**Background**

A consumer garden brand wants a robotic lawn mower with its own charging dock, made for it under contract and sold through garden centres. Its customers have family gardens with slopes, damp grass and little storage. They expect to set the machine up once in spring and lift it only for cleaning. Yearly volume is 20,000 sets.

The contract maker assembles and moulds in house. It buys from firms for die casting, sheet metal, machining, forging, extrusion, powder metal, rubber, wire forms, blow moulding, plating, motors and circuit boards.

**Goals**

- Keep a lawn of 1200 m² cut twice a week, unattended.
- Cut at least 250 mm wide and mulch the clippings.
- Let the owner set the cut by hand without tools, from 20 to 50 mm, in steps of 6 mm or less.
- Climb 30% slopes.
- Run 1.5 h on a charge, then return and recharge by itself.
- Ex-works cost of €250 a set, mower and dock, without the mains supply.

**Constraints**

- Mower within 700 x 520 x 320 mm and 12.5 kg, so that one person can carry it.
- Dock within 850 x 600 mm of lawn. It must bear a foot: 800 N.
- Rated motor power 240 W in all, on a 25.6 V nominal system, which the brand's service benches are built for.
- The dock takes the brand's existing mains supply, 32 V DC and 3 A, and its boundary wire, which ends in a two-pole connector of 5.08 mm pitch.
- IP24. Outdoors from March to November in sun, rain and fertiliser dust; stored in frost.
- EN 50636-2-107 applies. The blade must stop within 2 s when the mower is lifted or its stop control is pressed.

# The design

## What a slope, a lawn and a lifted mower ask for

I plan on 11.3 kg, or 111 N.

- **Slope.** At 30% the pull is 32 N, plus about 11 N of rolling drag on grass. On wheels of 107 mm radius that is 43 × 0.107 / 2 = 2.3 N m a wheel.
- **Lawn.** At 0.43 m/s and 280 mm of cut, a 1.5 h run passes over 650 m². If a random path needs three passes, two cuts a week of 1200 m² take 11 runs. With about 3 h of charging after each, that fills some 50 h a week.
- **Stopping.** The blade must lose its energy in 2 s, and the mower must know that its nose or tail has left the ground.

## Four choices that fix the layout

| Choice | Taken | Rejected, sized at the brief's limits |
|---|---|---|
| Traction | two driven rear wheels, one caster | four driven wheels: 3.1 kg more drives and wheels, less a 0.3 kg caster, gives 14.1 kg against 12.5 |
| Cutting | one 280 mm blade on its motor's shaft | two 125 mm blades: 7800 rpm for the same 51 m/s at the tip, a second motor, and an uncut strip unless staggered |
| Height | deck on two parallel arms | one hinge 145 mm behind the blade: 30 mm of range tilts it ±5.9°, or 26 mm across a 250 mm blade |
| Reduction | three spur stages, about 80% efficient | one worm at about 40%: 0.035 × 101 × 0.4 = 1.4 N m, below the slope's 2.3 |

The battery lies low, 26 mm behind the rear axle, to load the driven wheels. The blade sits 22 mm right of the middle. It therefore leaves 68 mm uncut beside the right wheel's outer face and 112 mm beside the left.

## Wheels that climb

Each 20 W brushed motor gives 0.035 N m at 3900 rpm, or 14 W at its shaft. Through 5 × 4.5 × 4.5 = 101.25 to 1 this becomes 2.8 N m at 38.5 rpm. A current limit allows about 6 N m for short efforts, and one wheel pushing alone on the slope needs 4.6.

The cost aim decides the gears: they are pressed or moulded to shape, with no tooth cutting. At 6 N m the last mesh carries 178 N over 6.2 mm of face, about 77 MPa at the tooth root, so it is hardened sintered steel. The first cluster's pinion sees 49 N over 5 mm, about 33 MPa, against some 65 at acetal's yield; the life of its teeth, warm and under changing load, is to be tested.

The 12 mm shaft runs in two 6001 bearings. The wheel's load acts 34 mm outside the outer one. Three times the static 39 N bends the shaft to 23 MPa.

## A blade that stops, and a deck that gives way

The motor is rated 0.55 N m at 3500 rpm and peaks at 0.75. The energy budget leaves the blade about 80 W, or 0.22 N m at most, so the rest is for thick tufts. With an inertia of about 0.0012 kg m², braking takes 0.0012 × 366 / 0.75 = 0.6 s.

The blade is steel, 56 mm wide and 2 mm thick, inside a bowl that clears it by 5 mm.

The arms are 100 mm long and swing 25°, which moves the blade from 60 down to 16 mm. A 17-tooth pinion on the dial's shaft turns a sector of a 181-tooth ring gear. The deck, taken as 2.3 kg with wet clippings, asks 22.6 × 0.1 × 17/181 = 0.21 N m of the hand, before friction. Ten settings lie 30° apart, and the largest step is 4.9 mm. Two dogs lock each setting until the knob is pushed in 3 mm. The arm has 5° of free lift in the sector, so the deck rises over 8 mm on a bump.

The caster's stem drops 12 mm when the nose is lifted, and a Hall switch loses its magnet. The stop button opens two normally closed switches in series, which drop the blade and drive supply.

## Parking within 7 mm

The mower drives in nose first. Ridges on the dock close in on the caster, and two rails centre its ball. The 32 mm contacts meet 16 mm spring leaves, so the mower may stand 7 mm to either side. Charging is at 2.5 A, or 2.4 h plus the taper.

## Pieces at 20,000 a year

| Pieces | Material | Process and what it asks |
|---|---|---|
| Lid, cheeks, skirt, stop button, dial, knob, caster halves | ASA | injection moulded; the hood's pieces take screws from below |
| Panel | PC | moulded in a polished cavity |
| Body, bumper, nose frame, grip rings, dock plate, head cover | PP | moulded; side cores for cross openings |
| Chassis, inner cover, hatch, blade guard, motor housing, wheels | PP-GF30 | moulded; the motor housing's pivots reamed |
| Gear cases, lift frame, arms, sector, height pinion, key housing, blade hub | PA6-GF30 | moulded; bearing seats bored, arm and frame pivots reamed |
| First clusters, detent wheel, caster bushes | acetal | moulded |
| Other drive gears, wheel hubs, blade carrier | sintered steel | pressed; no undercuts along the stroke |
| Wheel shafts | stainless 303 | turned, milled, ground |
| Caster stem | stainless 304 | bent from rod |
| Blade | 42CrMo4 | blanked, hardened to 50 HRC, bevelled |
| Lift pins; height shaft | C10C; 11SMnPb30 | cold headed; sawn from hexagon bar |
| Contacts; leaves | brass; phosphor bronze | stamped, nickel plated |
| Guide rail | S235 | bent, powder coated |
| Key mat; bay seal | silicone; EPDM foam | pressed; die cut |

Motors, bearings, the other seals, safety switch, screws and battery are bought. The battery is sixteen 26650 lithium iron phosphate cells, 25.6 V and 6 Ah.

## Keeping water from the boards

The main board lies in a bay of the chassis, under a cover that squeezes a 3 mm foam ring to 2 mm. Leads already have their plugs on, so they lie in slit grommets in the bay's rim. Cross ribs grip the leads to the nose. The blade motor's leads arch in a loop that follows the lift. Drains empty the tray.

## Building it and opening it again

1. Build the drive units, lift and deck, and screw drives and lift to the chassis.
2. Pin the deck to its arms; fit contacts, caster, boards and leads; close the bay.
3. Fit bumper, body with panel, skirt and lid, with their screws from below, then dial and knob.
4. Fit the blade's carrier, wheels, battery and hatch, then the blade, and the safety key last.
5. Screw the contacts, then the head cover with its board, to the dock plate; plug in the boundary wire and press in the rail.

The owner changes the blade by two M5 screws. The battery comes out below, behind eight screws. Each wheel comes off by one screw under its cap.

## Check against the brief

| Target | Verdict |
|---|---|
| 1200 m² twice a week | to be tested; rests on the run time |
| Cut 250 mm, mulched | width met, 280 mm; mulching to be tested |
| 20 to 50 mm, steps of 6 | met: 16 to 60 mm, steps up to 4.9 |
| 30% slope | torque met, 2.8 against 2.3 N m; grip to be tested |
| 1.5 h run, return and recharge | to be tested; 154 Wh allows 102 W on average |
| Mower size and mass | size met: 654 x 460 x 286 mm with the caster swung forward, within 700 x 520 x 320; mass to be weighed, as the planned 11.3 kg is close to 12.5 |
| Dock size | met: 751 x 502 mm, within 850 x 600 |
| 800 N on the dock | to be tested; no cross ribs under the ramp or the last 130 mm before the head; the deck before the head lies some 10 mm off the ground and must get them first |
| 240 W, 25.6 V | met: 200 + 2 × 20 W |
| 32 V supply, 5.08 mm connector | power met, 2.5 A x 28.8 V = 72 W of 96; pitch met, 5.08 mm; the brand must still say whether its supply's plug fits the inlet |
| IP24, EN 50636-2-107 | to be tested, the standard only once a lifted tail surely stops the blade |
| Sun, fertiliser dust, frost | to be tested; the PP must be a UV-stabilised impact grade |
| Blade stop in 2 s | missed for a lifted tail, which isn't surely sensed; otherwise 0.6 s calculated once triggered, to be tested |
| €250 | not costed, which must be done before release; pressed gears and a bumper without switches serve it |

These weak spots stay open:

- Bumps and a lifted tail are read from wheel current and motion, which needs tuning. Before release each rear wheel must therefore get a lift switch, on a drive that can drop a little, so that the blade stops as soon as the wheel hangs free. The O-ring round the drive's motor can't follow that drop, so a rubber bellows must seal the motor to the bay instead. Still to be worked out are the drive's guide, which must bear the wheel's load and 6 N m without sticking; the drop and its spring, which must trip the switch when the wheel hangs free, but not on rough grass; and the places of switch and bellows at the bay's wall. The model has none of this yet: its drives are fixed.
- There is no holding brake; the motors' windings are shorted instead, which slows a roll but doesn't hold. The creep on a 30% slope, also with the key pulled, must be worked out, and a brake added if the mower rolls.
- The dock's leaves stay live at limited current, behind guard fingers. The dock board must be changed to switch them on only for a mower.
- The height knob needs an estimated 40 N of push; a lighter lock spring has to be worked out.

design.py (build123d, millimetres) builds the pieces and their assembly, and ends with product, the parts list, where each made piece names the folder of its shop programs. Its other words: bodies: what moves as one, the first standing still; joins: how the copies of a body hold; joints: a tree, each at 0 in the pose drawn; stops: copies that meet at the end of a range; loops: pins that close a linkage; couples: gears, screws, belts and cables; followers: pushed along until they touch; springs: their two ends; cables: drawn only; order: each copy with the way it comes from, and how far; show: about six seconds of the product at work; bends: pressed aside as the other moves; yearly: how many are made in a year; spec: the ratings, loads, sizes and flows of such a product; drives: what moves each axis; tools: tool points with their payload; tolerances: datums, sizes and fits that matter, by piece. Part 1 of 4:

FILE: design.py
"""Robotic lawn mower on its charging dock. x runs from nose to tail, y to the mower's right; the origin is on the floor under the rear axle."""

import functools
import math

from build123d import *


# ---------------------------------------------------------------- Skin: rows of (x, half width, z), each from the top or middle outward
SKIN = 3.0  # wall of body and dock
HOOD = 2.8  # wall of the red pieces, the bumper and the panel
SEAM = 0.8
LID_ROWS = [  # crown, between, crease, shoulder, edge
    [(-487, 0, 196), (-483, 48, 196), (-476, 86, 196), (-474, 97, 196), (-472, 102, 196)],
    [(-478, 0, 219), (-474, 48, 217.5), (-467, 86, 215), (-465, 97, 214), (-463, 102, 213)],
    [(-432, 0, 234), (-429, 48, 232), (-424, 87, 228), (-423, 99, 226.5), (-423, 104, 225)],
    [(-358, 0, 254), (-358, 50, 251), (-357, 89, 244.5), (-357, 102, 242), (-357, 107, 240)],
    [(-274, 0, 271), (-274, 52, 267), (-274, 94, 258.5), (-274, 106, 256), (-274, 111, 254)],
    [(-200, 0, 280), (-200, 54, 276), (-198, 98, 266.5), (-198, 111, 262.5), (-201, 116, 260)],
    [(-155, 0, 284), (-155, 55, 280), (-153, 100, 270), (-148, 122, 261), (-169, 131, 254)],
    [(-117, 0, 286), (-117, 55, 282), (-115, 100, 272), (-105, 130, 258), (-146, 151.2, 238.4)],
    [(-80, 0, 287.5), (-80, 55, 283), (-79, 100, 273), (-64, 135, 254), (-127, 161.3, 220.7)],
]
CHEEK_ROWS = [  # under the lid's edge, between, shoulder, belt
    [(-454, 103, 212.5), (-459, 103, 211.5), (-463, 104, 210), (-468, 104, 195.5)],
    [(-430, 103, 219.5), (-433, 112, 216), (-437, 123, 210), (-439, 126.5, 195)],
    [(-392, 104, 229), (-395, 122, 222.5), (-399, 137, 212), (-400, 140, 194.5)],
    [(-328, 107, 242), (-329, 133, 232), (-330, 152, 217), (-330, 156, 202)],
    [(-255, 111, 252.5), (-255, 139, 243), (-254, 159, 228), (-252, 164, 214)],
    [(-202, 114, 257), (-203, 139, 247), (-203, 157, 234), (-200, 163, 225.3)],
    [(-170, 128, 251.5), (-172, 143, 244), (-173, 155, 236), (-172, 160, 231.7)],
    [(-149, 145, 239.5), (-150, 148, 238.2), (-151, 151, 236.9), (-152, 154, 235.5)],
]
FLANK_ROWS = [  # inner edge of the ledge, belt, knee, foot; the skirt and the bumper are cut from this wall
    [(-477, 0, 194), (-490, 0, 194), (-494, 0, 168), (-500, 0, 55)],
    [(-473, 43, 194), (-487, 45, 194), (-491, 45, 168), (-497, 46, 55)],
    [(-465, 78, 194), (-480, 85, 194), (-486, 87, 168), (-493, 89, 55)],
    [(-458, 93, 194), (-474, 106, 194), (-480, 109, 168), (-487, 114, 55)],
    [(-449, 101, 194), (-463, 119, 194), (-469, 123, 167), (-474, 130, 55)],
    [(-430, 106, 193.5), (-441, 130, 193.5), (-444, 134, 165), (-446, 142, 55)],
    [(-394, 115, 193.5), (-401, 143, 193.5), (-402, 147, 160), (-403, 155, 55)],
    [(-330, 128, 200.5), (-330, 159, 200.5), (-330, 162, 160), (-331, 167, 55)],
    [(-252, 133, 212), (-252, 167, 212), (-252, 171, 172), (-252, 174, 110)],
    [(-195, 137, 224.5), (-195, 166, 224.5), (-195, 171, 192), (-195, 174, 150)],
    [(-146, 139, 234), (-146, 157, 234), (-146, 165, 212), (-146, 170, 180)],
    [(-112, 138, 240), (-112, 149, 240), (-112, 159, 222), (-112, 164, 200)],
]
BODY_ROWS = [  # inner edge of the ledge, seam, two on the flank, crease of the arch, lip; from the sill up over the wheel to the tail
    [(-398, 146, 48), (-398, 158, 48), (-290, 178, 50), (-185, 191, 54), (-124, 198, 58), (-96, 201, 60)],
    [(-398, 144, 75), (-398, 155, 76), (-285, 174, 73), (-182, 182, 83), (-125, 194.5, 98), (-96, 199.5, 102)],
    [(-376, 143, 99.5), (-376, 157, 101), (-268, 173.5, 102), (-178, 179.5, 111), (-126, 193, 124), (-96, 199, 124)],
    [(-290, 151, 137), (-290, 167.5, 139), (-222, 174.5, 138), (-164, 179, 143), (-123, 192.5, 150), (-93, 199.5, 146)],
    [(-205, 158, 179.5), (-205, 170, 181), (-170, 174.5, 180), (-137, 180, 179), (-112, 194, 179), (-84, 200.5, 168)],
    [(-135, 146, 215), (-135, 163.5, 215), (-118, 170.5, 213), (-103, 182, 210), (-91, 197, 207), (-68, 203, 188)],
    [(-73, 116, 245), (-73, 142, 245), (-67, 160, 239), (-62, 180, 235), (-57, 199, 232), (-44, 205, 205)],
    [(-40, 88, 257), (-35, 119, 257), (-30, 146, 250), (-26, 174, 246), (-22, 200, 243), (-16, 206, 214)],
    [(-12, 70, 262), (-4, 87, 264), (3, 126, 254), (9, 164, 247), (15, 200, 243), (18, 206, 212)],
    [(12, 47, 263.5), (22, 57, 265), (36, 99, 248), (47, 145, 236), (56, 186, 226), (66, 198, 165)],
    [(23, 21, 264.5), (41, 28, 266.5), (60, 56, 247), (78, 87, 225), (90, 112, 203), (104, 132, 135)],
    [(26, 0, 265), (48, 0, 267), (70, 0, 250), (90, 0, 227), (102, 0, 203), (113, 0, 135)],
]
PANEL_ROWS = [  # crown, between, crease, top of the bevel, edge
    [(-79, 0, 287.5), (-79, 55, 283), (-78, 100, 273), (-67.5, 124.5, 260.5), (-63, 135, 254)],
    [(-42, 0, 288), (-43, 52, 284), (-42, 93, 274.5), (-38, 112, 267), (-36, 122, 260.5)],
    [(0, 0, 287), (-5, 44, 285), (-9, 76, 276), (-6.5, 82, 273.6), (-3, 91, 267.5)],
    [(30, 0, 283), (24, 31, 281), (16, 53, 276), (18, 56, 274.2), (22, 62, 269)],
    [(52, 0, 270.5), (50, 15, 270.5), (46, 26, 270.3), (44.7, 29, 270.3), (42, 35, 270)],
]
HOOD_EDGE = [(-510, 180), (-489, 178), (-484, 172), (-476, 164), (-447, 137), (-414, 107), (-396, 99), (-377, 101), (-366, 107.6)]  # (x, z) of the seam from the nose to the tip of the V
HOOD_FACET, FACET_DEPTH = [((-480, 186), (-484, 173)), ((-467, 170), (-474, 162)), ((-441, 145), (-449, 139)), ((-410, 117), (-418, 110)), ((-384, 98), (-393, 90))], 0.5  # a band along that seam: crease and edge
BUMPER_SEAM = [(-374, 104), (-358, 84), (-340, 75)]
SILL = [(-510, 76), (-470, 64), (-451, 65), (-432, 76), (-420, 76), (-339, 63), (-256, 62), (-174, 67), (-100, 73)]  # lower edge of bumper and body
ARCH_R, WELL_Y, FENDER_END, TAIL_Z = 112, 162, 32, 146
DOCK_ROWS = [  # middle, edge of the deck, ridge, side band, rim; from the ramp to the crown of the head
    [(172, -10, 3.8), (172, 215, 5), (172, 228, 4.8), (172, 240, 4.2), (172, 251, 3.2)],
    [(80, -10, 5.2), (80, 212, 8.5), (80, 225, 8.3), (80, 239, 6.2), (80, 251, 3.2)],
    [(0, -10, 6.5), (0, 207, 11.6), (0, 220, 11.4), (0, 237, 7.8), (0, 251, 3.2)],
    [(-55, -10, 7.4), (-55, 203, 12.5), (-55, 216, 12.7), (-55, 235, 8.5), (-55, 250.5, 3.2)],
    [(-110, -10, 8.3), (-110, 198, 13.5), (-110, 211, 14), (-110, 232, 9.2), (-110, 250, 3.2)],
    [(-230, -10, 10.3), (-230, 187, 14.5), (-230, 202, 16), (-230, 228, 10.2), (-230, 249, 3.2)],
    [(-350, -10, 12.4), (-350, 174, 15), (-350, 191, 18), (-355, 222, 11.5), (-360, 248, 3.2)],
    [(-430, -10, 13.8), (-415, 163, 15.5), (-420, 183, 19.5), (-435, 218, 12.5), (-450, 247, 3.2)],
    [(-487, -10, 14.6), (-448, 158, 20), (-463, 180, 22), (-486, 214, 14), (-503, 245, 3.2)],
    [(-505, -10, 20), (-467, 154, 33), (-486, 175, 31), (-512, 204, 20), (-532, 229, 6)],
    [(-515, -10, 42), (-481, 147, 60), (-504, 167, 54), (-527, 189, 43), (-546, 207, 26)],
    [(-519, -10, 80), (-498, 132, 103), (-528, 151, 103), (-546, 168, 94), (-560, 177, 80)],
    [(-522, -10, 115), (-514, 108, 137), (-546, 122, 145), (-562, 136, 141), (-575, 144, 133)],
    [(-524, -10, 140), (-522, 66, 156), (-551, 74, 170), (-567, 82, 170), (-581, 88, 163)],
    [(-524, -30, 150), (-524, 20, 162), (-552, 22, 178), (-568, 24, 180), (-582, 26, 173)],
    [(-523, -60, 150), (-524, -20, 162), (-552, -22, 178), (-568, -24, 180), (-582, -26, 173)],
]
COVER_ROWS = [[(x, 0, z), (x + 2, 100, z), (x + 9, 230, z)] for x, z in ((-541, -5), (-557, 35), (-571, 80), (-580, 130), (-583, 180))]  # outer face of the dock's head
GROUND, WHEEL_R = 15, 107  # the mower stands on the dock's deck
AXLE_Z = GROUND + WHEEL_R

SCOOP = dict(front=-432, back=-332, floor=(230.5, 243.7), half=(61, 70))  # the recess that holds the badge and the slot
SLOT_SECTIONS = [(-20, 55.4, 65.4, 0.25, 10, 13.6), (2, 57.6, 68.6, 0, 11, 16.2)]  # along the recess's floor: half widths below and above, heights of sole, edge and crown
HOOK_X, HOOK_Y, HOOK_DEPTH, HOOK_T, BARB = (-15, -3.5), 36, 8, 1.4, 0.6  # the slot insert's snaps
BADGE_X, BADGE_D = -402, 62
GRILLE_HALF, GRILLE_STEPS = 85, 5
GROOVES_X = [-194, -168, -142, -117, -95]
GILLS = [((-33, 123), (-10, 130)), ((-44, 130), (-22, 137)), ((-54, 136), (-33, 143))]  # grooves on each fender, which run out from the panel
NOSE_OUTLINE = [(0, 163), (62, 160, 150), (113, 150, 22), (131, 103, 10), (90, 88), (72, 92), (58, 108, 12), (0, 108)]  # (y, z) of the frame in the bumper
NOSE_SLOT, NOSE_BAR = (89, 114, 129), 3
DIAL_X, DIAL_Y, DIAL_Z, DIAL_D = -178, 174, 166, 32
RECESS = (19, 24, -2.5)  # half width, half height and drop of the oval round the dial
KEY_OUTLINE = [(-34, 26, 6), (6, 45, 5), (23, 29, 6)]
BUTTON_OUTLINE = [(-20, 19, 5), (9, 34, 4), (16, 25, 4)]
KEY_DECK, KEY_TOP, BUTTON_TOP, BUTTON_TRAVEL = 282, 291.5, 301, 2
TUNNEL_MOUTH = [(132, -12, 2), (85, 68, 120), (53, 108, 28), (0, 110)]
TUNNEL_END = [(72, 15.1, 2), (62, 64, 120), (42, 101, 22), (0, 102)]
TUNNEL_X = -526
TUNNEL_STOP = [(-20, -503, -475), (15, -503, -475), (27, -513.5, -492), (50, -519, -500), (130, -527, -518)]  # its sleeve ends just behind the wall: z, and x in the middle and 80 to the side
HEAD_SCREW_Y, HEAD_SCREW_Z = 53, 132
SOCKETS = [(-529, 177, 86), (-421, 228, 35)]  # x, half width and top of the rail's sockets
SOCKET_DEPTH, RAIL_D, RAIL_Z, RAIL_TURN = 20, 7, 123, (-328, 185)
DOCK_END, DOCK_GROOVES, RAMP_RIBS, RAMP_Y, WIRE_CLIP_Y = 168, range(-416, -20, 64), range(0, 160, 16), 97, -22
STAKES, STAKE_WELL = [(-388, 104), (-200, 40)], 32
GUIDE_RIDGE = [(0.6, 0), (0.6, 0), (0.6, 0), (0.6, 0), (0.57, 3.5), (0.49, 7), (0.41, 9.5), (0.35, 10), (0.35, 0)]  # row by row: its place across the deck, and its height

# Wheel, in its own frame: z runs outward from the tread's inner edge
WHEEL_Y, WHEEL_W, RIM_R, TREAD_R, CAP_D = 170, 54, 91, 94, 150
SPIKES, INNER_SPIKES_Z, OUTER_SPIKES_Z, RING_Z, WEB_Z, HUB_Z = 14, 14, 33, 22, 44, 12
HUB_HEX, HUB_NOSE, WEB_LIP, HUB_PLAY = 20, 16, 3, 0.1  # the steel hub: across its hexagon, across and along its nose, and its play on the shaft
NOTCHES = [2, 5, 9, 12]  # the gaps between lugs in which the wheel's four dogs drive the grip ring
RING_SCREWS, RING_SCREW_R, WEB_T = [0, 3, 7, 10], 81.5, 3.8  # the gaps behind which it is screwed to the wheel

# Screws from the chassis up into the skin: x, half width, height of the boss's face
PILOT, BOSS_D, CLEAR = 3.3, 8.6, 4.6  # for 4.2 mm tapping screws
SMALL_PILOT, SMALL_BOSS_D, SMALL_CLEAR = 2.3, 6, 3.3  # for 2.9 mm
LID_BOSSES = [(-440, 58, 210), (-122, 88, 256)]
SKIRT_BOSSES = [(-452, 111, 177), (-272, 142, 192)]
BUMPER_BOSSES = [(-475, 74, 161), (-436, 130, 115)]
BUMPER_WEBS = (60, 110, 160)  # directions of the webs that fan out from each of its side bosses
BUMPER_LUG, LUG_HALF = (-390, 137, 100), 8  # a lug on each of the bumper's tails is screwed up to the chassis
BODY_BOSSES = [(-290, 158, 115), (-118, 148, 205), (54, 128, 216)]
CHEEK_BOSSES = [(-378, 130, 196), (-222, 146, 220)]
PANEL_BOSSES = [(-50, -110, 250), (-50, 110, 250), (36, 0, 262)]
KEY_BOSSES = [(-41, 0), (-9, -52), (-9, 52)]
KEY_EARS_Z, CHEEK_SEAT = 271, 4
TOWER_D, CUP, CUP_PLAY = 14.6, 2.5, 0.3  # a cup on each tower finds and locates its boss

WALL, FLOOR_Z = 3.0, 112  # the front tray's underside, which is the mould's parting
TRAY_TOP = FLOOR_Z + WALL
TRAY_OUTLINE = [(-486, 50, 60), (-480, 88, 40), (-474, 109, 20), (-459, 124, 30), (-438, 135.5, 30), (-400, 143), (-330, 139), (-308, 160, 8), (-285, 164), (-135, 164), (-88, 156, 8), (-88, 100), (-80, 100)]
LEDGE_OUTLINE = [(46, 100), (44, 140, 4), (68, 140, 10), (95, 104, 14), (95, 60)]
BAY, BAY_FLOOR, BAY_RIM, BAY_WALL = (-85, 72, 114), 52, 172, 3.4  # front, back and half width of the sealed bay
COVER_FOOT, COVER_TOP, SEAL_T, SEAL_SQUEEZE = BAY_RIM - 3, 200, 3, 1
COVER_SCREWS = [(-97, -101), (-97, -56), (-97, 103), (84, -92), (84, 92)]
HANDLE_END, HANDLE_HALF, HANDLE_W, HANDLE_FOOT = 128, 68, 16, 94  # the carrying handle under the tail
SAFETY_KEY, SAFETY_HOLE, SAFETY_X = (-91, 84), (22, 30), BAY[1] - 0.6  # (y, z) beside the handle, the cut-out, and its flat seat in the bay's back wall
BATTERY, BATTERY_X, BATTERY_Z, POCKET_TOP = (82, 140, 82), 26, 56.5, 143  # sixteen 26650 cells and their protection board
HATCH_SCREWS, PAD_T, CORD_D, CORD_OUT, CORD_GROOVE = [(-4, 84), (54, 84), (-27, 28), (80, 28)], 6.5, 2, 2.2, 1.6  # the sealing cord lies so far outside the pocket
MAIN_BOARD, MAIN_BOARD_Z, MAIN_BOARD_HOLES = (-76, 64, 85), 158, [(-66, 26), (-8, 58), (56, 58)]
MAIN_PLUGS = dict(battery=(26, -26), switch=(7.5, -74), left_drive=(-54, -78), right_drive=(-54, 78), blade=(-56, 8), halls=(-26, 62), front=(-30, -72), charge=(-54, -22), panel=(24, 22))
VENT = (52, 36)  # over the buzzer
LEAD_NOTCHES = dict(front=(-1, -42), panel=(1, 16), blade=(-1, 55), halls=(-1, 70), charge=(-1, -27))  # in the rim of the bay's front (-1) or back wall, and their y
LEAD_Z, NOTCH_W, NOTCH_FLOOR = 164, 10, 158
LEAD_RIBS, LEAD_SLOTS, LEAD_SLOT_Z = (-160, -240, -325, -400), [(-74, 5), (-64, 2.5), (-57, 2.5)], 133  # slots in the cross ribs grip the leads to the nose: y and width
LONG_RIBS, TRAY_DRAIN_D = (88, 126), 6  # y of the tray's long ribs; each cell that the ribs close has a drain
BUMPER_STOPS, BUMPER_STOP_Z = [((-479, LONG_RIBS[0]), (-420, LONG_RIBS[0])), ((-449, 128), (-432, LONG_RIBS[0]))], 72  # gussets under the tray back the bumper's lower corners
CORES = 2  # half the pitch of the charging lead's two cores
BATTERY_PLUG, PLUG_BODY, PLUG_SCREW, PLUG_FLANGE = (26, -58), (8.3, 5.3), 12.5, 1.5
FRONT_BOARD, FRONT_BOARD_Z, FRONT_BOARD_HOLE, FRONT_PLUG = (-451, -411, 44), 190, (-431, 24), (-418, 0)  # its Hall switch is level with the caster's magnet
PANEL_BOARD, PANEL_BOARD_Z, PANEL_PLUG, RAIN_PLUG = [(-47, 12, 4), (-17, 58, 3), (-2, 58, 3), (21.5, 30, 4)], KEY_EARS_Z - 4.6, (-17, 0), (11, 0)
PANEL_BOARD_TOP, DRIP_Z = PANEL_BOARD_Z + 1.6, PANEL_BOARD_Z - 0.8  # the key housing's skirt sheds rain below the board
SWITCH_TOP, KEY_GAP = PANEL_BOARD_TOP + 5.1, 0.2  # of the sealed key switches as soldered, and the gap under the mat's plungers
STOP_SWITCH, STOP_PLUNGER, PLUNGER_X, STOP_SWITCH_TRAVEL = (13.3, 5.3, 7), PANEL_BOARD_TOP + 10, -2.9, 2.5  # body, and top, place and travel of the plunger; it opens 0.8 down
COLLAR_TOP, DRAIN = KEY_DECK + 6, (12.6, 16)  # rain under the button runs off below the collars
LAMP, LIGHT_PIPE_D = (-27.5, 17), 3
KEYS = [(-24.5, 0), (-19, -24), (-19, 24), (2, -33), (2, 33)]
STOP_X, STOP_SPRING, STOP_SPRING_D = -4, 15, (11.8, 10.2)
STOP_STEM, STOP_GUIDE_Z, STOP_PLAY = 5.8, (PANEL_BOARD_TOP + 1.5, KEY_DECK + 12.5), 0.25  # the long guide keeps the button level wherever it is pressed
STOP_PUSHER = (STOP_X, 17)  # one under each wing
RAIN_PROBE, RAIN_DISH = (62, 10, 259.5), (5, 1.2, 2.2)  # the probes' seat; their dish's reach round them, its depth and its wall
CONTACT, CONTACT_SCREWS, FRAME_SCREW = (-484, -450, 22, 54), [(-456, 30), (-456, 46)], (-468, 101)
LEAF_Y, LEAF_W, LEAF_T, LEAF_R, LEAF_X, LEAF_Z, LEAF_SCREW_Z, LEAF_TOUCH = 37, 16, 0.8, 3, -538.5, 121, 141, -474
FINGER_T, FINGER_TIP, FINGER_SLOT = 2.5, -486, (10.8, 115, 127.8)  # a moulded finger guards each leaf: its flange, its end, and its slot in the dock's wall
FINGER_SECTIONS = [(LEAF_X, 10.55, 114.8, 129.1), (FINGER_TIP, 10, 117.3, 122.6)]  # x, half width, foot and top
HEAD_BOSS_X, LOOP_LEAD_X, LOOP_PLUG_Z, SUPPLY_LEAD = -540, -549, 32, (-514, 56)
LOOP_GRIP_Z, INLET_Y = 105.3, -64.9  # middle of the tunnel's roof and left wall, where the leads pass
GRIP_NECK, INLET_NECK = 10, 8
DOCK_BOSSES = [((HEAD_SCREW_Y, HEAD_SCREW_Z), HEAD_BOSS_X, BOSS_D, PILOT, -523, 164.6), ((LEAF_Y, LEAF_SCREW_Z), LEAF_X + FINGER_T, BOSS_D, PILOT, -524, 166.6)]  # place, face, outside, pilot, its end, and the hood above
DOCK_BOARD, DOCK_BOARD_X, DOCK_BOARD_HOLES = (92, 150, 53, 108), -552, [(97, 103), (137, 59)]  # y0, y1, z0, z1
DOCK_PLUGS = dict(supply=(114, 61), contacts=(126, 101), loop=(99, 84))

# Drive unit, in its own frame: z runs outward from the gear case's back
DRIVE_Y, CASE_H, CASE_WALL, END_PLAY = 124, 33, 2.4, 0.25
STAGES = [(0.8, 12, 60), (1.0, 12, 54), (1.25, 12, 54)]  # module, pinion, wheel
SHIFT, BACKLASH, IDLER_ANGLE, MOTOR_X = 0.35, 0.12, 118, -54
GEAR_Z = [(5.8, 13.8), (6.3, 13.3, 21.3), (16.2, 21.2, 28.2), (16, 22, 30)]  # faces of the motor pinion, the two clusters and the output gear
RATIO = math.prod(wheel / pinion for _, pinion, wheel in STAGES)
DRIVE_EARS, EAR_T = [(38, 28), (32, -34), (-30, -41), (-68, -29)], 3.5
CASE_SCREWS = [(42.2, 0), (0, -42.2), (-79.6, 1), (-62, 58.8), (8, 58)]
DRIVE_MOTOR, MOTOR_HOLES = (42, 66, 5), 14.5  # can, length and shaft; half the distance of its M3 holes
BEARING_Z, COLLAR, SEAL_Z = (3, 35), (16, 30, 35), 45  # 6001 bearings; the shaft's collar and its faces
SHAFT_D, SHAFT_END, SHAFT_FLATS, KEY_Z = 12, WHEEL_Y - DRIVE_Y + WEB_Z - 3, 9, (17, 29)
FLATS_FROM = WHEEL_Y - DRIVE_Y + HUB_Z
GEAR_PIN_Z, GEAR_BUSH_D, GEAR_BUSH = 2, 7, (7.03, 5.05)  # the seat is 7 H7; the bush goes in on a mandrel that sizes its bore, 0.04 over the pin
RING_SEAT = (1.6, 2.7)  # radial depth and length of the O-ring's seat round the motor's can
PRESS, HEX_PRESS, PLAY = 0.05, 0.08, 0.2  # interference of press fits and of the mouldings on the height shaft; play of a moulded bore
LAND = 7  # a moulded bore is straight for so long, and drafted beyond
BEARING_SEAT_R = (28 - PRESS) / 2
TAPPING_HEADS = {4.2: (8, 3.5), 2.9: (5.5, 2.4)}

# Cutting deck and its lift
LIFT_Y, PIVOT_X, PIVOTS_Z, ARM, ARM_HALF, ARM_ANGLE, ARM_T = 22, -102, (130, 197), 100, (18.3, 18.9), 13, 3
TIP_X, TIP_RISE = PIVOT_X - ARM * math.cos(math.radians(ARM_ANGLE)), ARM * math.sin(math.radians(ARM_ANGLE))
PIN_HOLE, PIN_D, PIN_CORE, EYE_R, CHEEK_Y = 6, 5.93, 5.3, 6.5, (18.4, 22.8)  # the pivots are cored, and then reamed in line to H7
SPOT_Y, CLIP_Y, THRUST_Y = 21.6, 23.2, 23  # from the lift's middle: the seats of the pins' heads and of the lock spring, the pads under the clips, and the pad under the pinion
PIN_GRIP = SPOT_Y + CLIP_Y + 0.2
BLADE_X, BLADE_Z, BLADE_D, BLADE_W, BLADE_T, BLADE_SCREW, BEVEL = -247, GROUND + 60, 280, 56, 2, 18, 25
CARRIER, CARRIER_BOSS, SPIGOT_D = (11, 25, 7), (18, 15), 16  # half width, half length and thickness of the blade carrier's flange; its boss across and high
BLADE_SHAFT_Z, BLADE_SHAFT_FLATS = BLADE_Z + BLADE_T + 3, 8
BLADE_HOLES, BLADE_LAND = [(-BLADE_SCREW, 5.5), (0, SPIGOT_D + 0.1), (BLADE_SCREW, 5.5)], 0.3
SLEEVE_D, SLEEVE_FLANGE = 6, (12, 1)  # steel sleeves take the motor screws' load off the guard
DECK_Z, BELL_TOP, BELL_SCREW_R, BLADE_MOTOR, BLADE_MOTOR_HOLES = 98, 208, 45, (63, 95, 10), 22
BELL_GROMMETS, BELL_HOLE = [(0, -15), (0, 15)], 22  # the motor's plugs pass these holes
AIR_INLETS, AIR_GAP, AIR_SLOTS = [(22, 0), (-19, 0), (-24, -13.5), (-24, 13.5)], 2.5, (0, 107, 180, 253)  # the blade draws air down round its motor
DIAL_TURN, DETENTS, HEX, HUB_D, PINION_Y, STAR_Y, SHAFT_HALF, SHAFT_LEAD = 270, 10, 8, 13.5, (26.5, 34.5), (34, 42), 150, 0.5
DIAL_STEP, DIAL_PUSH, STAR_POCKET = DIAL_TURN / (DETENTS - 1), 3, 2.6  # the knob is pushed in to turn it
LOCK_R, LOCK_SLOT, DOGS, DOG_TOP = (11, 15), 3.2, (0, -90), THRUST_Y + DIAL_PUSH - 0.5  # two dogs on the frame stand in the slots of the pinion's disc
LOCK_SPRING, THRUST_D = STAR_Y[0] + STAR_POCKET - SPOT_Y, 18.6
HUB_END, SHAFT_PINS = SHAFT_HALF - 24, (PINION_Y[1] + 1.6 - LIFT_Y, -STAR_Y[1] - 1.6 - LIFT_Y)  # along the height shaft, toward the left
LIFT_TEETH, SECTOR_Y, PAD, FLOAT = (17, 181), (30, 34), (-70, -54), 5  # module 1; the arm's pad floats so many degrees in the sector's window
LIFT_TURN, SECTOR_GRIP = DIAL_TURN * LIFT_TEETH[0] / LIFT_TEETH[1], PIN_GRIP - SPOT_Y + SECTOR_Y[1] + 0.1
TO_PINION = 180 + math.degrees(math.atan2(PIVOTS_Z[1] - DIAL_Z, PIVOT_X - DIAL_X))
STAR_R, BALL_D, BALL_Z, POST_TOP, DETENT_Y, DETENT_SPRING = 20, 8, DIAL_Z - 22, DIAL_Z - 21, LIFT_Y + (sum(STAR_Y) - DIAL_PUSH) / 2, 23.2
FRAME_FEET = [(-152, -48), (-152, 48), (-114, -36), (-114, 36)]  # from the lift's middle plane

# Caster
STEM_X, STEM_D, STEM_TOP, TRAIL, BALL_R, BALL_HUB, DROP = -464, 10, 189.5, 21, 41, 28.5, 12
TRAVEL, TRACK = 900, 16  # how far the mower backs off the dock and down to the lawn; half width of the caster's track
BUSH_Z, BUSH_D, BUSH_L, BUSH_FLANGE, CROSS_PIN_Z = (137, 175), 14, 15, 2.5, 131  # a bush is longer than the drop, and so can't leave its seat


# ================================================================ Shapes that the pieces share
def lean(height, draft=1.0):
    return abs(height) * math.tan(math.radians(draft))


def polar(r, angle, centre=(0, 0)):
    return centre[0] + r * math.cos(math.radians(angle)), centre[1] + r * math.sin(math.radians(angle))


def both(places):
    """Each place on the left and on the right."""
    return [(x, side * y, *more) for x, y, *more in places for side in (-1, 1)]


def cone(at, z0, z1, d0, d1=None):
    """Round about z, d0 across at z0 and d1 at z1."""
    d1 = d0 if d1 is None else d1
    (low, r0), (high, r1) = sorted([(z0, d0 / 2), (z1, d1 / 2)])
    base = Plane((at[0], at[1], low))
    return Solid.make_cylinder(r0, high - low, base) if abs(r0 - r1) < 1e-6 else Solid.make_cone(r0, r1, high - low, base)


def peg(at, tip, root, d, draft=1.0):
    """A drafted boss or core pin, d across at its tip."""
    return cone(at, tip, root, d, d + 2 * lean(root - tip, draft))


def screw_hole(at, mouth, end, d=PILOT):
    """The drafted pilot of a tapping screw."""
    return cone(at, mouth, end, d + 0.05, d + 0.05 - 2 * lean(end - mouth, 0.55))


def moulded_bore(at, z0, z1, d):
    """A through bore with a straight land in its middle."""
    low, high = (z0 + z1) / 2 - 3, (z0 + z1) / 2 + 3
    return peg(at, low, z0, d, 0.8) + cone(at, low, high, d) + peg(at, high, z1, d, 0.8)


def turned(profile):
    """A profile of (radius, z) revolved about z."""
    return Solid.revolve(Face(Wire.make_polygon([(r, 0, z) for r, z in profile])), 360, Axis.Z)


def round_part(profile):
    with BuildPart() as part:
        add(turned(profile))
    return part.part


def outline(corners, z=0, grow=0.0):
    """A closed wire through corners (x, y) or (x, y, radius), grown outward."""
    points = [Vector(c[0], c[1], z) for c in corners]
    turn = math.copysign(1, sum(a.X * b.Y - a.Y * b.X for a, b in zip(points, points[1:] + points[:1])))
    ends = []
    for k, (p, corner) in enumerate(zip(points, corners)):
        a, b = (p - points[k - 1]).normalized(), (points[(k + 1) % len(points)] - p).normalized()
        p += Vector(a.Y + b.Y, -a.X - b.X) * (turn * grow / (1 + a.dot(b)))
        r = corner[2] + grow * math.copysign(1, turn * a.cross(b).Z) if len(corner) > 2 and corner[2] else 0
        half = math.radians(a.get_angle(b)) / 2
        ends.append((p - a * r * math.tan(half), p + (b - a).normalized() * r * (1 / math.cos(half) - 1), p + b * r * math.tan(half)) if r > 0 else (p,))
    edges = []
    for here, after in zip(ends, ends[1:] + ends[:1]):
        edges += [Edge.make_three_point_arc(*here)] if len(here) > 1 else []
        edges.append(Edge.make_line(here[-1], after[0]))
    return Wire(edges)


def box(x0, x1, y0, y1, r=0):
    return [(x0, y0, r), (x1, y0, r), (x1, y1, r), (x0, y1, r)]


def ring_of(half):
    """A symmetric outline from the corners of its right half."""
    return half + [(x, -y, *r) for x, y, *r in reversed(half) if y]


def block(corners, tip, root, draft=1.0, grow=0.0):
    """An outline extruded along z; it has its size at the tip and grows toward the root."""
    if not draft:
        return Solid.extrude(Face(outline(corners, tip, grow)), (0, 0, root - tip))
    return Solid.make_loft([outline(corners, tip, grow), outline(corners, root, grow + lean(root - tip, draft))], ruled=True)


def rib(a, b, tip, root, t=1.6, draft=0.6):
    across = Vector(b[1] - a[1], a[0] - b[0]).normalized() * (t / 2)
    return block([(p[0] + s * across.X, p[1] + s * across.Y) for p, s in ((a, 1), (b, 1), (b, -1), (a, -1))], tip, root, draft)


def gusset(a, b, tip, root, t):
    """A rib that hangs from root. It reaches down to tip at a, and rises from there to a height of 3 at b."""
    along = (Vector(b) - Vector(a)).normalized()
    low, high = Vector(*a, tip) + along * 4, Vector(*b, root - 3)
    return rib(a, b, tip, root, t).split(Plane(low, z_dir=(high - low).cross(Vector(-along.Y, along.X))), Keep.TOP)


def across(*runs, y0=-300, y1=300):
    """A side view extruded along y. Each run of (x, z) is a point or a smooth curve; straight lines join them."""
    runs = [[Vector(x, y0, z) for x, z in (run if isinstance(run, list) else [run])] for run in runs]
    edges = [Edge.make_spline(run) for run in runs if len(run) > 1]
    edges += [Edge.make_line(a[-1], b[0]) for a, b in zip(runs, runs[1:] + runs[:1]) if (a[-1] - b[0]).length > 1e-6]
    return Solid.extrude(Face(Wire.combine(edges)[0]), (0, y1 - y0, 0))


def blend(lines, cuts, steps):
    """Lines of points with more lines between them, on curves that are smooth except at the cuts; and where the cuts then lie."""
    out, marks = [lines[0]], [0]
    for first, last in zip([0, *cuts], [*cuts, len(lines) - 1]):
        run = lines[first:last + 1]
        spans = [sum((q - p).length for p, q in zip(a, b)) ** 0.8 for a, b in zip(run, run[1:])]
        rates = [[(q - p) / h for p, q in zip(a, b)] for a, b, h in zip(run, run[1:], spans)]
        slopes = [[(p * k + q * h) / (h + k) for p, q in zip(a, b)] for a, b, h, k in zip(rates, rates[1:], spans, spans[1:])]
        slopes = [[r * 2 - s for r, s in zip(rates[0], slopes[0])], *slopes, [r * 2 - s for r, s in zip(rates[-1], slopes[-1])]] if slopes else rates * 2
        count = steps if len(run) > 2 else 1
        for k, h in enumerate(spans):
            for t in (i / count for i in range(1, count + 1)):
                out.append([a * ((1 + 2 * t) * (1 - t) ** 2) + p * (t * (1 - t) ** 2 * h) + b * (t * t * (3 - 2 * t)) + q * (t * t * (t - 1) * h)
                            for a, b, p, q in zip(run[k], run[k + 1], slopes[k], slopes[k + 1])])
        marks.append(len(out) - 1)
    return out, marks


def net(rows, folds=(), creases=()):
    """The rows filled in to a fine net of points. It is sharp along the rows in folds and the columns in creases."""
    rows, folds = blend([[Vector(p) for p in row] for row in rows], folds, 3)
    columns, creases = blend([list(c) for c in zip(*rows)], creases, 3)
    return [list(r) for r in zip(*columns)], folds, creases


def skin(rows, wall, folds=(), creases=(), inside=(-200, 0, -200)):
    """A sculpted wall: one loft through the rows, a second a wall's thickness toward the point inside, and the rim between them."""
    outer, folds, creases = net(rows, folds, creases)
    n, m = len(outer), len(outer[0])
    cells = [[(outer[i + 1][j + 1] - outer[i][j]).cross(outer[i][j + 1] - outer[i + 1][j]).normalized() for j in range(m - 1)] for i in range(n - 1)]
    wall *= math.copysign(1, sum(cells[i][j].dot(Vector(inside) - outer[i][j]) for i in range(n - 1) for j in range(m - 1)))

    def under(i, j):
        near = [cells[a][b] for a in (i - 1, i) for b in (j - 1, j) if 0 <= a < n - 1 and 0 <= b < m - 1]
        mean = sum(near, Vector()) / len(near)
        return outer[i][j] + mean * (wall / mean.dot(mean))

    def lofted(points):
        wire = lambda row: Wire([Edge.make_spline(row[a:b + 1], parameters=list(range(b - a + 1))) for a, b in zip(creases, creases[1:])])
        return [face for a, b in zip(folds, folds[1:]) for face in Shell.make_loft([wire(row) for row in points[a:b + 1]], ruled=b == a + 1).faces()]

    def border(faces, p, q):
        edge = min((e for f in faces for e in f.edges()), key=lambda e: sum(min((Vector(v) - w).length for v in e.vertices()) for w in (p, q)))
        return edge if (edge @ 0 - p).length < (edge @ 0 - q).length else edge.reversed()

    inner = [[under(i, j) for j in range(m)] for i in range(n)]
    outside, within = lofted(outer), lofted(inner)
    sides = [((a, j), (b, j)) for a, b in zip(folds, folds[1:]) for j in (0, m - 1)] + [((i, a), (i, b)) for a, b in zip(creases, creases[1:]) for i in (0, n - 1)]
    rim = [Face.make_surface_from_curves(border(outside, outer[i][j], outer[k][l]), border(within, inner[i][j], inner[k][l])) for (i, j), (k, l) in sides]
    solid = Solid(Shell(outside + within + rim)).fix()
    solid.points, solid.wall = outer, abs(wall)
    return solid


def left(row):
    return [(x, -y, z) for x, y, z in row]


def over_crown(rows):
    """Rows that start on the middle plane, continued to the left."""
    return [left(row)[:0:-1] + row for row in rows]


def round_end(rows):
    """Rows of the right side that end on the middle plane, continued along the left side."""
    return rows + [left(row) for row in rows[-2::-1]]


def spot(wall, x, y):
    """The point of a skin's outside above (x, y), and its normal there."""
    found = []
    for a, b in zip(wall.points, wall.points[1:]):
        for p, q, r in (t for j in range(len(a) - 1) for t in ((a[j], a[j + 1], b[j]), (b[j + 1], b[j], a[j + 1]))):
            (px, py, _), (qx, qy, _), (rx, ry, _) = p, q, r
            area = (qx - px) * (ry - py) - (qy - py) * (rx - px)
            u, v = (((x - px) * (ry - py) - (y - py) * (rx - px)) / area, ((qx - px) * (y - py) - (qy - py) * (x - px)) / area) if abs(area) > 1e-6 else (-1, -1)
            if min(u, v, 1 - u - v) > -1e-6:
                found.append((p + (q - p) * u + (r - p) * v, (q - p).cross(r - p).normalized() * math.copysign(1, area)))
    return max(found, key=lambda f: f[0].Z)


def height(wall, x, y, depth=0.0):
    point, normal = spot(wall, x, y)
    return point.Z - depth / normal.Z


def up_to(tool, wall, way=(0, 0, -1)):
    """The part of a tool that lies on that side of the wall."""
    return max(tool.cut(wall).solids(), key=lambda s: s.center().dot(Vector(way)))


def rooted(tool, wall, x, y, keep=Keep.BOTTOM):
    """A tool that ends in the middle of the wall."""
    point, normal = spot(wall, x, y)
    return tool.split(Plane(point - normal * (wall.wall * 0.55), z_dir=normal), keep)


def boss(wall, x, y, z, d=BOSS_D):
    """A screw boss that hangs from the wall down to z."""
    return rooted(peg((x, y), z, height(wall, x, y) + 16, d, 0.6), wall, x, y)


def pilot(wall, x, y, z, d=PILOT):
    """Its hole with a lead-in, cored up to the wall."""
    return screw_hole((x, y), z, height(wall, x, y, wall.wall + 0.3) - d / 4, d) + cone((x, y), z, z + 0.8, d + 1, d - 0.4)


def strake(points, section, ruled=False):
    """A rib or groove through points that run along y; section gives its corners (x, z) at a point."""
    return Solid.make_loft([Wire.make_polygon([(x, p[1], z) for x, z in section(p[0], p[2])]) for p in points], ruled=ruled)


FACING_NOSE = Plane((0, 0, 0), (0, 1, 0), (1, 0, 0))  # its x, y, z are the mower's y, z, x
FACING_RIGHT = Plane((0, 0, 0), (-1, 0, 0), (0, 1, 0))  # its x, y, z are the mower's -x, z, y


def front_view(half):
    """An outline (y, z) from its right half, which starts or ends on the middle plane."""
    half = [c for c in half if c[0]]
    return half + [(-y, z, *r) for y, z, *r in reversed(half)]


def oval(half_w, half_h, at=(0, 0)):
    return box(at[0] - half_w, at[0] + half_w, at[1] - half_h, at[1] + half_h, half_w - 0.5)


def mirrored(shape):
    return shape.mirror(Plane.XZ)


# ================================================================ Skin
@functools.cache
def flank_skin():
    return skin(round_end(FLANK_ROWS[::-1]), HOOD, creases=[1], inside=(-250, 0, 100))


def screw_bosses(wall, places, d=BOSS_D, hole=PILOT):
    add([boss(wall, *at, d) for at in places])
    add([pilot(wall, *at, hole) for at in places], mode=Mode.SUBTRACT)


def hood_seam(lift):
    """Side view of the seam between the red and the black pieces, from the nose up to the lid."""
    flank = [(row[1].X, row[1].Z + lift) for row in net(round_end(BODY_ROWS), [1, 2 * len(BODY_ROWS) - 3], [1, 4])[0][5:14]]
    return [(x, z + lift) for x, z in HOOD_EDGE + flank]


def scoop_floor(x):
    s = SCOOP
    return s["floor"][0] + (s["floor"][1] - s["floor"][0]) * (x - s["front"]) / (s["back"] - s["front"])


def scoop_place(x):
    """A frame on the recess's sloping floor."""
    return Pos(x, 0, scoop_floor(x)) * Rot(0, -math.degrees(math.atan(scoop_floor(1) - scoop_floor(0))), 0)


def scoop_room(grow):
    """The room of the recess in the lid, grown by a wall."""
    front, (narrow, wide) = SCOOP["front"] - SCOOP["back"] - 14, SCOOP["half"]
    plan = lambda inset: ring_of([(front, narrow - inset - 2, 2), (-inset / 4, wide - inset, 1.5)])
    return scoop_place(SCOOP["back"]) * Solid.make_loft([outline(plan(12), -grow, grow / 2), outline(plan(-10), 22 - grow, grow / 2)], ruled=True)


def make_lid():
    wall = skin(over_crown(LID_ROWS), HOOD, folds=[1], creases=[1, 2, 6, 7])
    foot, brow = ([Vector(p) for p in row[:3]] for row in LID_ROWS[:2])
    with BuildPart() as lid:
        add(wall)
        # Grille: steps across the nose
        face = net(over_crown([foot, brow]))[0]
        steps = [[tuple(a + (b - a) * ((k + 0.7) / GRILLE_STEPS)) for a, b in zip(*face)] for k in range(GRILLE_STEPS - 1)]
        add([strake([(x, y * GRILLE_HALF / foot[2].Y, z) for x, y, z in line], lambda x, z: [(x - 1.5, z - 0.2), (x + 1.6, z), (x + 1.7, z + 5)]) for line in steps], mode=Mode.SUBTRACT)
        # Shallow grooves across the crown
        lines = [[(x + 8 * (y / 92) ** 2, y) for y in range(-92, 93, 23)] for x in GROOVES_X]
        add([strake([(x, y, height(wall, x, y)) for x, y in line], lambda x, z: [(x - 4, z + 0.9), (x + 0.8, z - 0.8), (x + 2, z + 1.3)]) for line in lines], mode=Mode.SUBTRACT)
        # Recess for the badge and the slot
        add(up_to(scoop_room(HOOD), wall))
        add(scoop_room(0), mode=Mode.SUBTRACT)
        add(scoop_place(BADGE_X) * cone((0, 0), -0.6, 3, BADGE_D + 0.4, BADGE_D + 1.6), mode=Mode.SUBTRACT)
        # Catches for the slot insert's hooks
        seat, (x0, x1) = scoop_place(SCOOP["back"]), HOOK_X
        add([seat * block(box(x0 + 1, x1 - 1, s * HOOK_Y, s * (HOOK_Y + 1.3)), -HOOK_DEPTH, -1, 9) for s in (-1, 1)])
        x, _, z = seat.position
        add([block(box(x + x0 - 0.6, x + x1 + 1.6, s * HOOK_Y, s * (HOOK_Y - 3.4)), z - HOOK_DEPTH - 4, z + 1, 0.55) for s in (-1, 1)], mode=Mode.SUBTRACT)
        screw_bosses(wall, both(LID_BOSSES))
    return lid.part


def make_badge():
    r = BADGE_D / 2
    with BuildPart() as badge:
        with BuildSketch(Plane.XZ):
            with BuildLine():
                Polyline((0, 1.4), (r - 9, 0.6), (r - 8, -0.6), (r, -0.6), (r - 0.3, 1), (r - 1.2, 1.6), (r - 3.5, 1.6), (r - 3.9, 3.1))
                TangentArc((0, 4.2), (r - 3.9, 3.1), tangent=(1, 0))
                Line((0, 4.2), (0, 1.4))
            make_face()
        revolve(axis=Axis.Z)
    return badge.part


def make_slot_insert():
    """A gloss black scoop that snaps into the back of the lid's recess."""
    def section(x, low, high, sole, edge, crown, grow=0.0):
        return FACING_NOSE * outline([(-low, sole), (low, sole), (high, edge), (0, 2 * crown - edge, 340), (-high, edge)], x, grow)

    def hook(side, x, grow):
        y, low = HOOK_Y - 0.15, -HOOK_DEPTH - 0.2
        return FACING_NOSE * outline([(side * a, b) for a, b in ((y - HOOK_T, 1), (y, 1), (y, low), (y + BARB, low), (y + BARB, low - 0.6), (y - 0.5, low - 3), (y - HOOK_T, low - 3))], x, grow)

    front, back = SLOT_SECTIONS
    with BuildPart() as insert:
        add(Solid.make_loft([section(*front), section(*back)], ruled=True))
        add([Solid.make_loft([hook(s, HOOK_X[0], 0), hook(s, HOOK_X[1] + 0.5, 0.12)], ruled=True) for s in (-1, 1)])
        add(across((front[0] + 0.1, -14), (front[0] + 0.1, 2), (front[0] + 5, 18), (1.1, 18), (HOOK_X[1], -0.2), (HOOK_X[1], -14)), mode=Mode.INTERSECT)
        mouth = Solid.make_loft([section(*front, -1.8), section(back[0], *front[1:], -2.15)], ruled=True)
        add(mouth & across((-40, -1), (-40, 18), (-1.2, 18), (-6, -1)), mode=Mode.SUBTRACT)
    return insert.part


@functools.cache
def make_right_cheek():
    wall = skin(CHEEK_ROWS, HOOD, creases=[2])
    with BuildPart() as cheek:
        add(wall)
        screw_bosses(wall, CHEEK_BOSSES)
    return cheek.part


def make_left_cheek():
    with BuildPart() as cheek:
        add(make_right_cheek())
        mirror(about=Plane.XZ, mode=Mode.REPLACE)
    return cheek.part


def hood_facet():
    """The flat band along the front edge of the skirt's V, on the right. It runs out at the nose."""
    def section(line, depth):
        (top, _), (foot, out) = (max(flank_skin().find_intersection_points(Axis(at, (0, 1, 0))), key=lambda hit: hit[0].Y) for at in line)
        top, foot = top - out * min(depth, 0), foot - out * depth
        ends = [top + (top - foot) * 0.5, foot + (foot - top) * 0.6]
        return Wire.make_polygon(ends + [p + out * 6 for p in ends[::-1]])

    lines, _ = blend([[Vector(x, 0, z) for x, z in line] for line in HOOD_FACET], [], 3)
    return Solid.make_loft([section(line, FACET_DEPTH * min(k - 1, 1)) for k, line in enumerate(lines)])


def make_skirt():
    wall, tip = flank_skin(), LID_ROWS[-1][-1]
    with BuildPart() as skirt:
        add(wall)
        add(across(hood_seam(SEAM), (tip[0] - 1.5, tip[2] - 0.8), (tip[0] - 39, tip[2] + 35), (-510, 260)), mode=Mode.INTERSECT)
        add([hood_facet(), mirrored(hood_facet())], mode=Mode.SUBTRACT)
        screw_bosses(wall, both(SKIRT_BOSSES))
        # Level seats for the cheeks
        add([cone((x, y), z - CHEEK_SEAT, z, 12) for x, y, z in both(CHEEK_BOSSES)])
        add([cone((x, y), z - 5, z + 1, CLEAR) + cone((x, y), z - 9, z - CHEEK_SEAT, 9) for x, y, z in both(CHEEK_BOSSES)], mode=Mode.SUBTRACT)
    return skirt.part


def nose_slide():
    """The side core that opens the bumper for the nose frame."""
    edge = NOSE_OUTLINE[:5] + [(50, NOSE_OUTLINE[4][1])]
    return FACING_NOSE * block(front_view(edge), -452, -560, 1, 0.4)


@functools.cache
def bumper_blank():
    wall = flank_skin()
    with BuildPart() as bumper:
        add(wall)
        seam = [(x - SEAM, z) for x, z in BUMPER_SEAM]
        add(across(hood_seam(0), (-130, 63), *SILL[5::-1]), mode=Mode.INTERSECT)
        add(across((seam[0][0] - 8, 120), seam, (SILL[5][0] - SEAM, SILL[5][1]), (SILL[5][0] - SEAM, 50), (-100, 50), (-100, 250), (-300, 250)), mode=Mode.SUBTRACT)
        add(FACING_NOSE * block(front_view([(60, 108, 12), (72, 90), (88, 50)]), -440, -520, 0), mode=Mode.SUBTRACT)  # the caster's arch
        # Bosses hang from the top edge on webs
        (x, _, z), tall = BUMPER_BOSSES[0], 13
        room = across(hood_seam(0), (-130, 63), *SILL[5::-1]) + across((x - 10, z - 1), (x - 7.5, z + tall - 4), (x - 2, z + tall), (x + 6, z + tall), (x + 6, z - 1))
        for x, y, z in both(BUMPER_BOSSES):
            ways = [Vector(-1, y / 400).normalized()] if z > TRAY_TOP else [Vector(polar(1, math.copysign(angle, y))) for angle in BUMPER_WEBS]
            webs = [up_to(rib((x, y), (x + 26 * out.X, y + 26 * out.Y), z + 0.5, z + 30, 1.8), wall, -out) for out in ways]
            add((peg((x, y), z, z + 24, BOSS_D, 0.6) + webs) & room)
        add([screw_hole((x, y), z, z + 20) for x, y, z in both(BUMPER_BOSSES)], mode=Mode.SUBTRACT)
        # The tails' lugs lie flush with the top edge, each on two gussets
        x, y, z = BUMPER_LUG
        plate = block(box(x - LUG_HALF, x + LUG_HALF, y - 6, y + 22, 1.5), z - WALL, z + 2)
        gussets = [gusset((at, y + 18), (at, y - 4), z - 24, z - WALL + 1, 1.4) for at in (x - LUG_HALF + 2.5, x + LUG_HALF - 2.5)]
        lug = (up_to(plate + gussets, wall, (0, -1, 0)) & room) + peg((x, y), z, z - 2, BOSS_D) - cone((x, y), z - WALL, z, CLEAR)
        add([lug, mirrored(lug)])
    return bumper.part


def make_bumper():
    with BuildPart() as bumper:
        add(bumper_blank())
        add(nose_slide(), mode=Mode.SUBTRACT)
    return bumper.part


def make_nose_frame():
    rows = [[(x + 3, y * 0.985, z) for x, y, z in ((*row[2][:2], 172), (*[(a + b) / 2 for a, b in zip(row[2][:2], row[3][:2])], 112), (*row[3][:2], 55))] for row in FLANK_ROWS[:6]]
    face = skin(round_end(rows[::-1]), 2.5, inside=(-250, 0, 100))
    proud = skin(round_end([[(x - 3.6, y * 1.017, z) for x, y, z in row] for row in rows[::-1]]), 5, inside=(-250, 0, 100))
    edge, (half, low, high) = front_view(NOSE_OUTLINE), NOSE_SLOT
    border = front_view(NOSE_OUTLINE[:4] + [(90, 88), (90, 60)])
    with BuildPart() as frame:
        add(face)
        add(proud - FACING_NOSE * block(border, -440, -520, 1, -4.8))  # a bead round the edge
        add(FACING_NOSE * block(edge, -520, -440, 1, -1.3), mode=Mode.INTERSECT)
        add([FACING_NOSE * block(box(*sorted((s * NOSE_BAR / 2, s * half)), low, high, 2), -470, -520, 1) for s in (-1, 1)], mode=Mode.SUBTRACT)  # a bar parts the contacts' slot
        # Forked tabs lie on the chassis
        for x, y in both([FRAME_SCREW]):
            add(up_to(FACING_NOSE * block(box(y - 7, y + 7, TRAY_TOP + 0.15, TRAY_TOP + WALL - 0.06), x + 6, -495, 0.55), face, (1, 0, 0)))
            add(block(box(x - 3, x + 12, y - CLEAR / 2, y + CLEAR / 2, 2), TRAY_TOP - 1, TRAY_TOP + 4, 0), mode=Mode.SUBTRACT)
    return frame.part


def recess_slide(side):
    """The side core that opens the body for a dial bezel."""
    core = FACING_RIGHT * block(oval(*RECESS[:2], (-DIAL_X, DIAL_Z + RECESS[2])), DIAL_Y - 12, DIAL_Y + 80, 1.5)
    return core if side > 0 else mirrored(core)

def gill(wall, start, end):
    """A shallow V groove that runs out toward its end."""
    along = (Vector(end) - Vector(start)).normalized()
    side = Vector(-along.Y, along.X) * 2.2

    def section(at, depth):
        left_lip, root, right_lip = (Vector(at) + side * k for k in (-1, 0, 1))
        return Wire.make_polygon([(p.X, p.Y, height(wall, p.X, p.Y) + rise - depth) for p, rise in ((left_lip, 1.8), (root, 0), (right_lip, 1.8))])

    return Solid.make_loft([section(start, 0.9), section(end, 0.3)], ruled=True)


@functools.cache
def body_blank():
    wall = skin(round_end(BODY_ROWS), SKIN, folds=[1, 2 * len(BODY_ROWS) - 3], creases=[1, 4], inside=(-100, 0, 100))
    with BuildPart() as body:
        add(wall)
        add(across((BUMPER_SEAM[0][0] - 8, 120), BUMPER_SEAM, SILL[5:], (-60, TAIL_Z), (140, TAIL_Z), (140, 300), (-300, 300)), mode=Mode.INTERSECT)
        # Wheel arches; behind the fender the well is open
        for side in (-1, 1):
            well = FACING_RIGHT * (cone((0, AXLE_Z), WELL_Y, 240, 2 * ARCH_R) + block([(ARCH_R + 8, 40), (ARCH_R, AXLE_Z + 8), (0, AXLE_Z), (-FENDER_END - 12, 216), (-FENDER_END + 10, 262), (-150, 262), (-150, 40)], WELL_Y, 240, 0))
            well = well.rotate(Axis((0, WELL_Y, TAIL_Z), (1, 0, 0)), 0.8)
            add(well if side > 0 else mirrored(well), mode=Mode.SUBTRACT)
        add([groove for ends in GILLS for groove in (gill(wall, *ends), mirrored(gill(wall, *ends)))], mode=Mode.SUBTRACT)
        screw_bosses(wall, both(BODY_BOSSES))
        # Two screws sense the rain that gathers in their level dish
        (x, y, z), (reach, depth, t) = RAIN_PROBE, RAIN_DISH
        dish, probes = oval(reach, y + reach, (x, 0)), both([(x, y)])
        add(up_to(block(dish, z + depth, z - 16, 1, t), wall, (0, 0, 1)))
        add([block(dish, z, z + 6, 2), block(dish, z - t, z - 16)], mode=Mode.SUBTRACT)
        add([peg(at, z - 11.5, z - 1, SMALL_BOSS_D) for at in probes])
        add([screw_hole(at, z, z - 12, SMALL_PILOT) for at in probes], mode=Mode.SUBTRACT)
        # Wells for the panel's bosses
        add([boss(wall, x, y, z - SKIN, 15.5) for x, y, z in PANEL_BOSSES])
        add([peg((x, y), z, z + 30, 10.4) + cone((x, y), z - 5, z, CLEAR) for x, y, z in PANEL_BOSSES], mode=Mode.SUBTRACT)
    return body.part


def make_body():
    with BuildPart() as body:
        add(body_blank())
        add([recess_slide(-1), recess_slide(1)], mode=Mode.SUBTRACT)
    return body.part


def make_panel():
    wall = skin(over_crown(PANEL_ROWS), HOOD, creases=[1, 2, 6, 7])
    with BuildPart() as panel:
        add(wall)
        add(block(ring_of(KEY_OUTLINE), 275, 295, 1, 0.2), mode=Mode.SUBTRACT)
        screw_bosses(wall, PANEL_BOSSES)
        screw_bosses(wall, [(x, y, KEY_EARS_Z) for x, y in KEY_BOSSES], SMALL_BOSS_D, SMALL_PILOT)
    return panel.part


# ================================================================ Wheels
def spike(z, r, base=7, tip=2.6, root=RIM_R - 1.5, thick=2.6):
    """A stud on the tread, out to radius r; its ridge lies on the mould's parting at z."""
    plan = lambda h, back, k: Wire.make_polygon([(root, -base * k / 2, h), (r - back, -tip * k / 2, h), (r - back, tip * k / 2, h), (root, base * k / 2, h)])
    return Solid.make_loft([plan(z - thick, 1.2, 0.75), plan(z, 0, 1), plan(z + thick, 1.2, 0.75)], ruled=True)


def sector(r0, r1, start, sweep, z0, z1):
    return Solid.revolve(Face(Wire.make_polygon([(r0, 0, z0), (r1, 0, z0), (r1, 0, z1), (r0, 0, z1)])), sweep, Axis.Z).rotate(Axis.Z, start)


def rim_r(z):
    return RIM_R - lean(z - INNER_SPIKES_Z, 0.6)


def wheel_gap(k, half, r0, tip, root, grow=0.0):
    """The block between two lugs."""
    return Rot(0, 0, (k + 0.5) * 360 / SPIKES) * block([(r0, -half, 1), (r0 + 30, -half - 5, 1), (r0 + 30, half + 5, 1), (r0, half, 1)], tip, root, 1, grow)


def ring_screws():
    return [polar(RING_SCREW_R, (k + 0.5) * 360 / SPIKES) for k in RING_SCREWS]


def wheel_hub_outside():
    return block(hexagon(HUB_HEX, 1.5), HUB_Z, WEB_Z - WEB_LIP, 0) + cone((0, 0), WEB_Z - WEB_LIP, WEB_Z, HUB_NOSE)


def two_flats(d, flats, z0, z1):
    return cone((0, 0), z0, z1, d) & block(box(-flats / 2, flats / 2, -d, d), z0, z1, 0)


def wheel_hub_bore(z0, z1):
    return two_flats(SHAFT_D + HUB_PLAY, SHAFT_FLATS + HUB_PLAY, z0, z1)


def make_wheel_hub():
    """The wheel is moulded over it. It is straight on the shaft's two flats, and the screw clamps it against their shoulders."""
    with BuildPart() as hub:
        add(wheel_hub_outside())
        add(wheel_hub_bore(HUB_Z, WEB_Z), mode=Mode.SUBTRACT)
    return hub.part


@functools.cache
def wheel_blank():
    pitch, top = 360 / SPIKES, WHEEL_W - 3
    with BuildPart() as wheel:
        add(turned([(RIM_R - 3.2, 0), (rim_r(0), 0), (RIM_R, INNER_SPIKES_Z), (rim_r(top), top), (RIM_R - 3.4, top), (RIM_R - 3.6, WEB_Z), (0, WEB_Z), (0, HUB_Z),
                    (13.4, HUB_Z), (13.8, WEB_Z - WEB_T), (RIM_R - 3.8, WEB_Z - WEB_T)]))
        add([Rot(0, 0, (k + 0.5) * pitch) * spike(INNER_SPIKES_Z, WHEEL_R) for k in range(SPIKES)])
        add([Rot(0, 0, k * pitch) * rib((12.5 + k % 2 * 19.5, 0), (RIM_R - 2, 0), HUB_Z + 3, WEB_Z - 2, 1.9) for k in range(SPIKES)])
        # Four dogs drive the grip ring
        crest = turned([(85, WEB_Z - 1), (rim_r(WEB_Z - 1) - 0.6, WEB_Z - 1), (rim_r(top) - 0.8, WHEEL_W - 1), (85.4, WHEEL_W - 1)])
        add([crest & wheel_gap(k, 12.5, 80, WHEEL_W, WEB_Z - 2) for k in NOTCHES])
        add([cone(at, WEB_Z - WEB_T, WEB_Z, SMALL_CLEAR) for at in ring_screws()], mode=Mode.SUBTRACT)
    return wheel.part


def make_wheel():
    with BuildPart() as wheel:
        add(wheel_blank())
        add(wheel_hub_outside(), mode=Mode.SUBTRACT)
    return wheel.part


def make_grip_ring():
    pitch, under, lip = 360 / SPIKES, WHEEL_W - 3, CAP_D / 2 + 0.05
    lug = Solid.make_loft([Wire.make_polygon([(TREAD_R - 2, -w, z), (r, -w * 0.55, z), (r, w * 0.55, z), (TREAD_R - 2, w, z)])
                           for z, r, w in ((OUTER_SPIKES_Z, 100, 3), (WHEEL_W - 4, 99.4, 2.8), (WHEEL_W - 0.6, 95.5, 2.6))], ruled=True)
    with BuildPart() as ring:
        add(turned([(rim_r(RING_Z) + 0.6, RING_Z), (TREAD_R - 0.2, RING_Z), (TREAD_R, OUTER_SPIKES_Z), (TREAD_R - 0.3, WHEEL_W - 1.5), (TREAD_R - 1.8, WHEEL_W), (lip + 0.8, WHEEL_W),
                    (lip, WHEEL_W - 1), (lip, under), (rim_r(under) + 0.6, under)]))
        add([Rot(0, 0, k * pitch) * (lug + spike(OUTER_SPIKES_Z, WHEEL_R - 0.5, 6.4, 3, TREAD_R - 1.5)) for k in range(SPIKES)])
        add([Rot(0, 0, (k + 0.5) * pitch) * spike(OUTER_SPIKES_Z, WHEEL_R - 5, 10, 4, TREAD_R - 1.5) for k in range(SPIKES)])
        add([peg(at, WEB_Z, under + 1, SMALL_BOSS_D) for at in ring_screws()])
        add([wheel_gap(k, 13.5, 83.5, WEB_Z - 3, WHEEL_W + 1) for k in NOTCHES] + [screw_hole(at, WEB_Z, under, SMALL_PILOT) for at in ring_screws()], mode=Mode.SUBTRACT)
    return ring.part


def make_wheel_cap():
    r, bead = CAP_D / 2, WHEEL_W - 3.05
    with BuildPart() as cap:
        with BuildSketch(Plane.XZ):
            with BuildLine():
                Polyline((r - 2, WHEEL_W - 2), (r - 1.8, WEB_Z), (r - 0.2, WEB_Z), (r + 0.65, bead - 0.4), (r, bead), (r - 0.1, WHEEL_W - 0.6), (r - 1.5, WHEEL_W + 0.6))
                ThreePointArc((r - 1.5, WHEEL_W + 0.6), (63, WHEEL_W + 2.6), (52, WHEEL_W + 3.6))
                Line((52, WHEEL_W + 3.6), (50, WHEEL_W + 3))
                ThreePointArc((50, WHEEL_W + 3), (35, WHEEL_W + 4.4), (21, WHEEL_W + 5))
                Polyline((21, WHEEL_W + 5), (20, WHEEL_W + 5.7), (0, WHEEL_W + 6), (0, WHEEL_W + 3.4))
                ThreePointArc((0, WHEEL_W + 3.4), (45, WHEEL_W + 1.4), (r - 2, WHEEL_W - 2))
            make_face()
        revolve(axis=Axis.Z)
    return cap.part
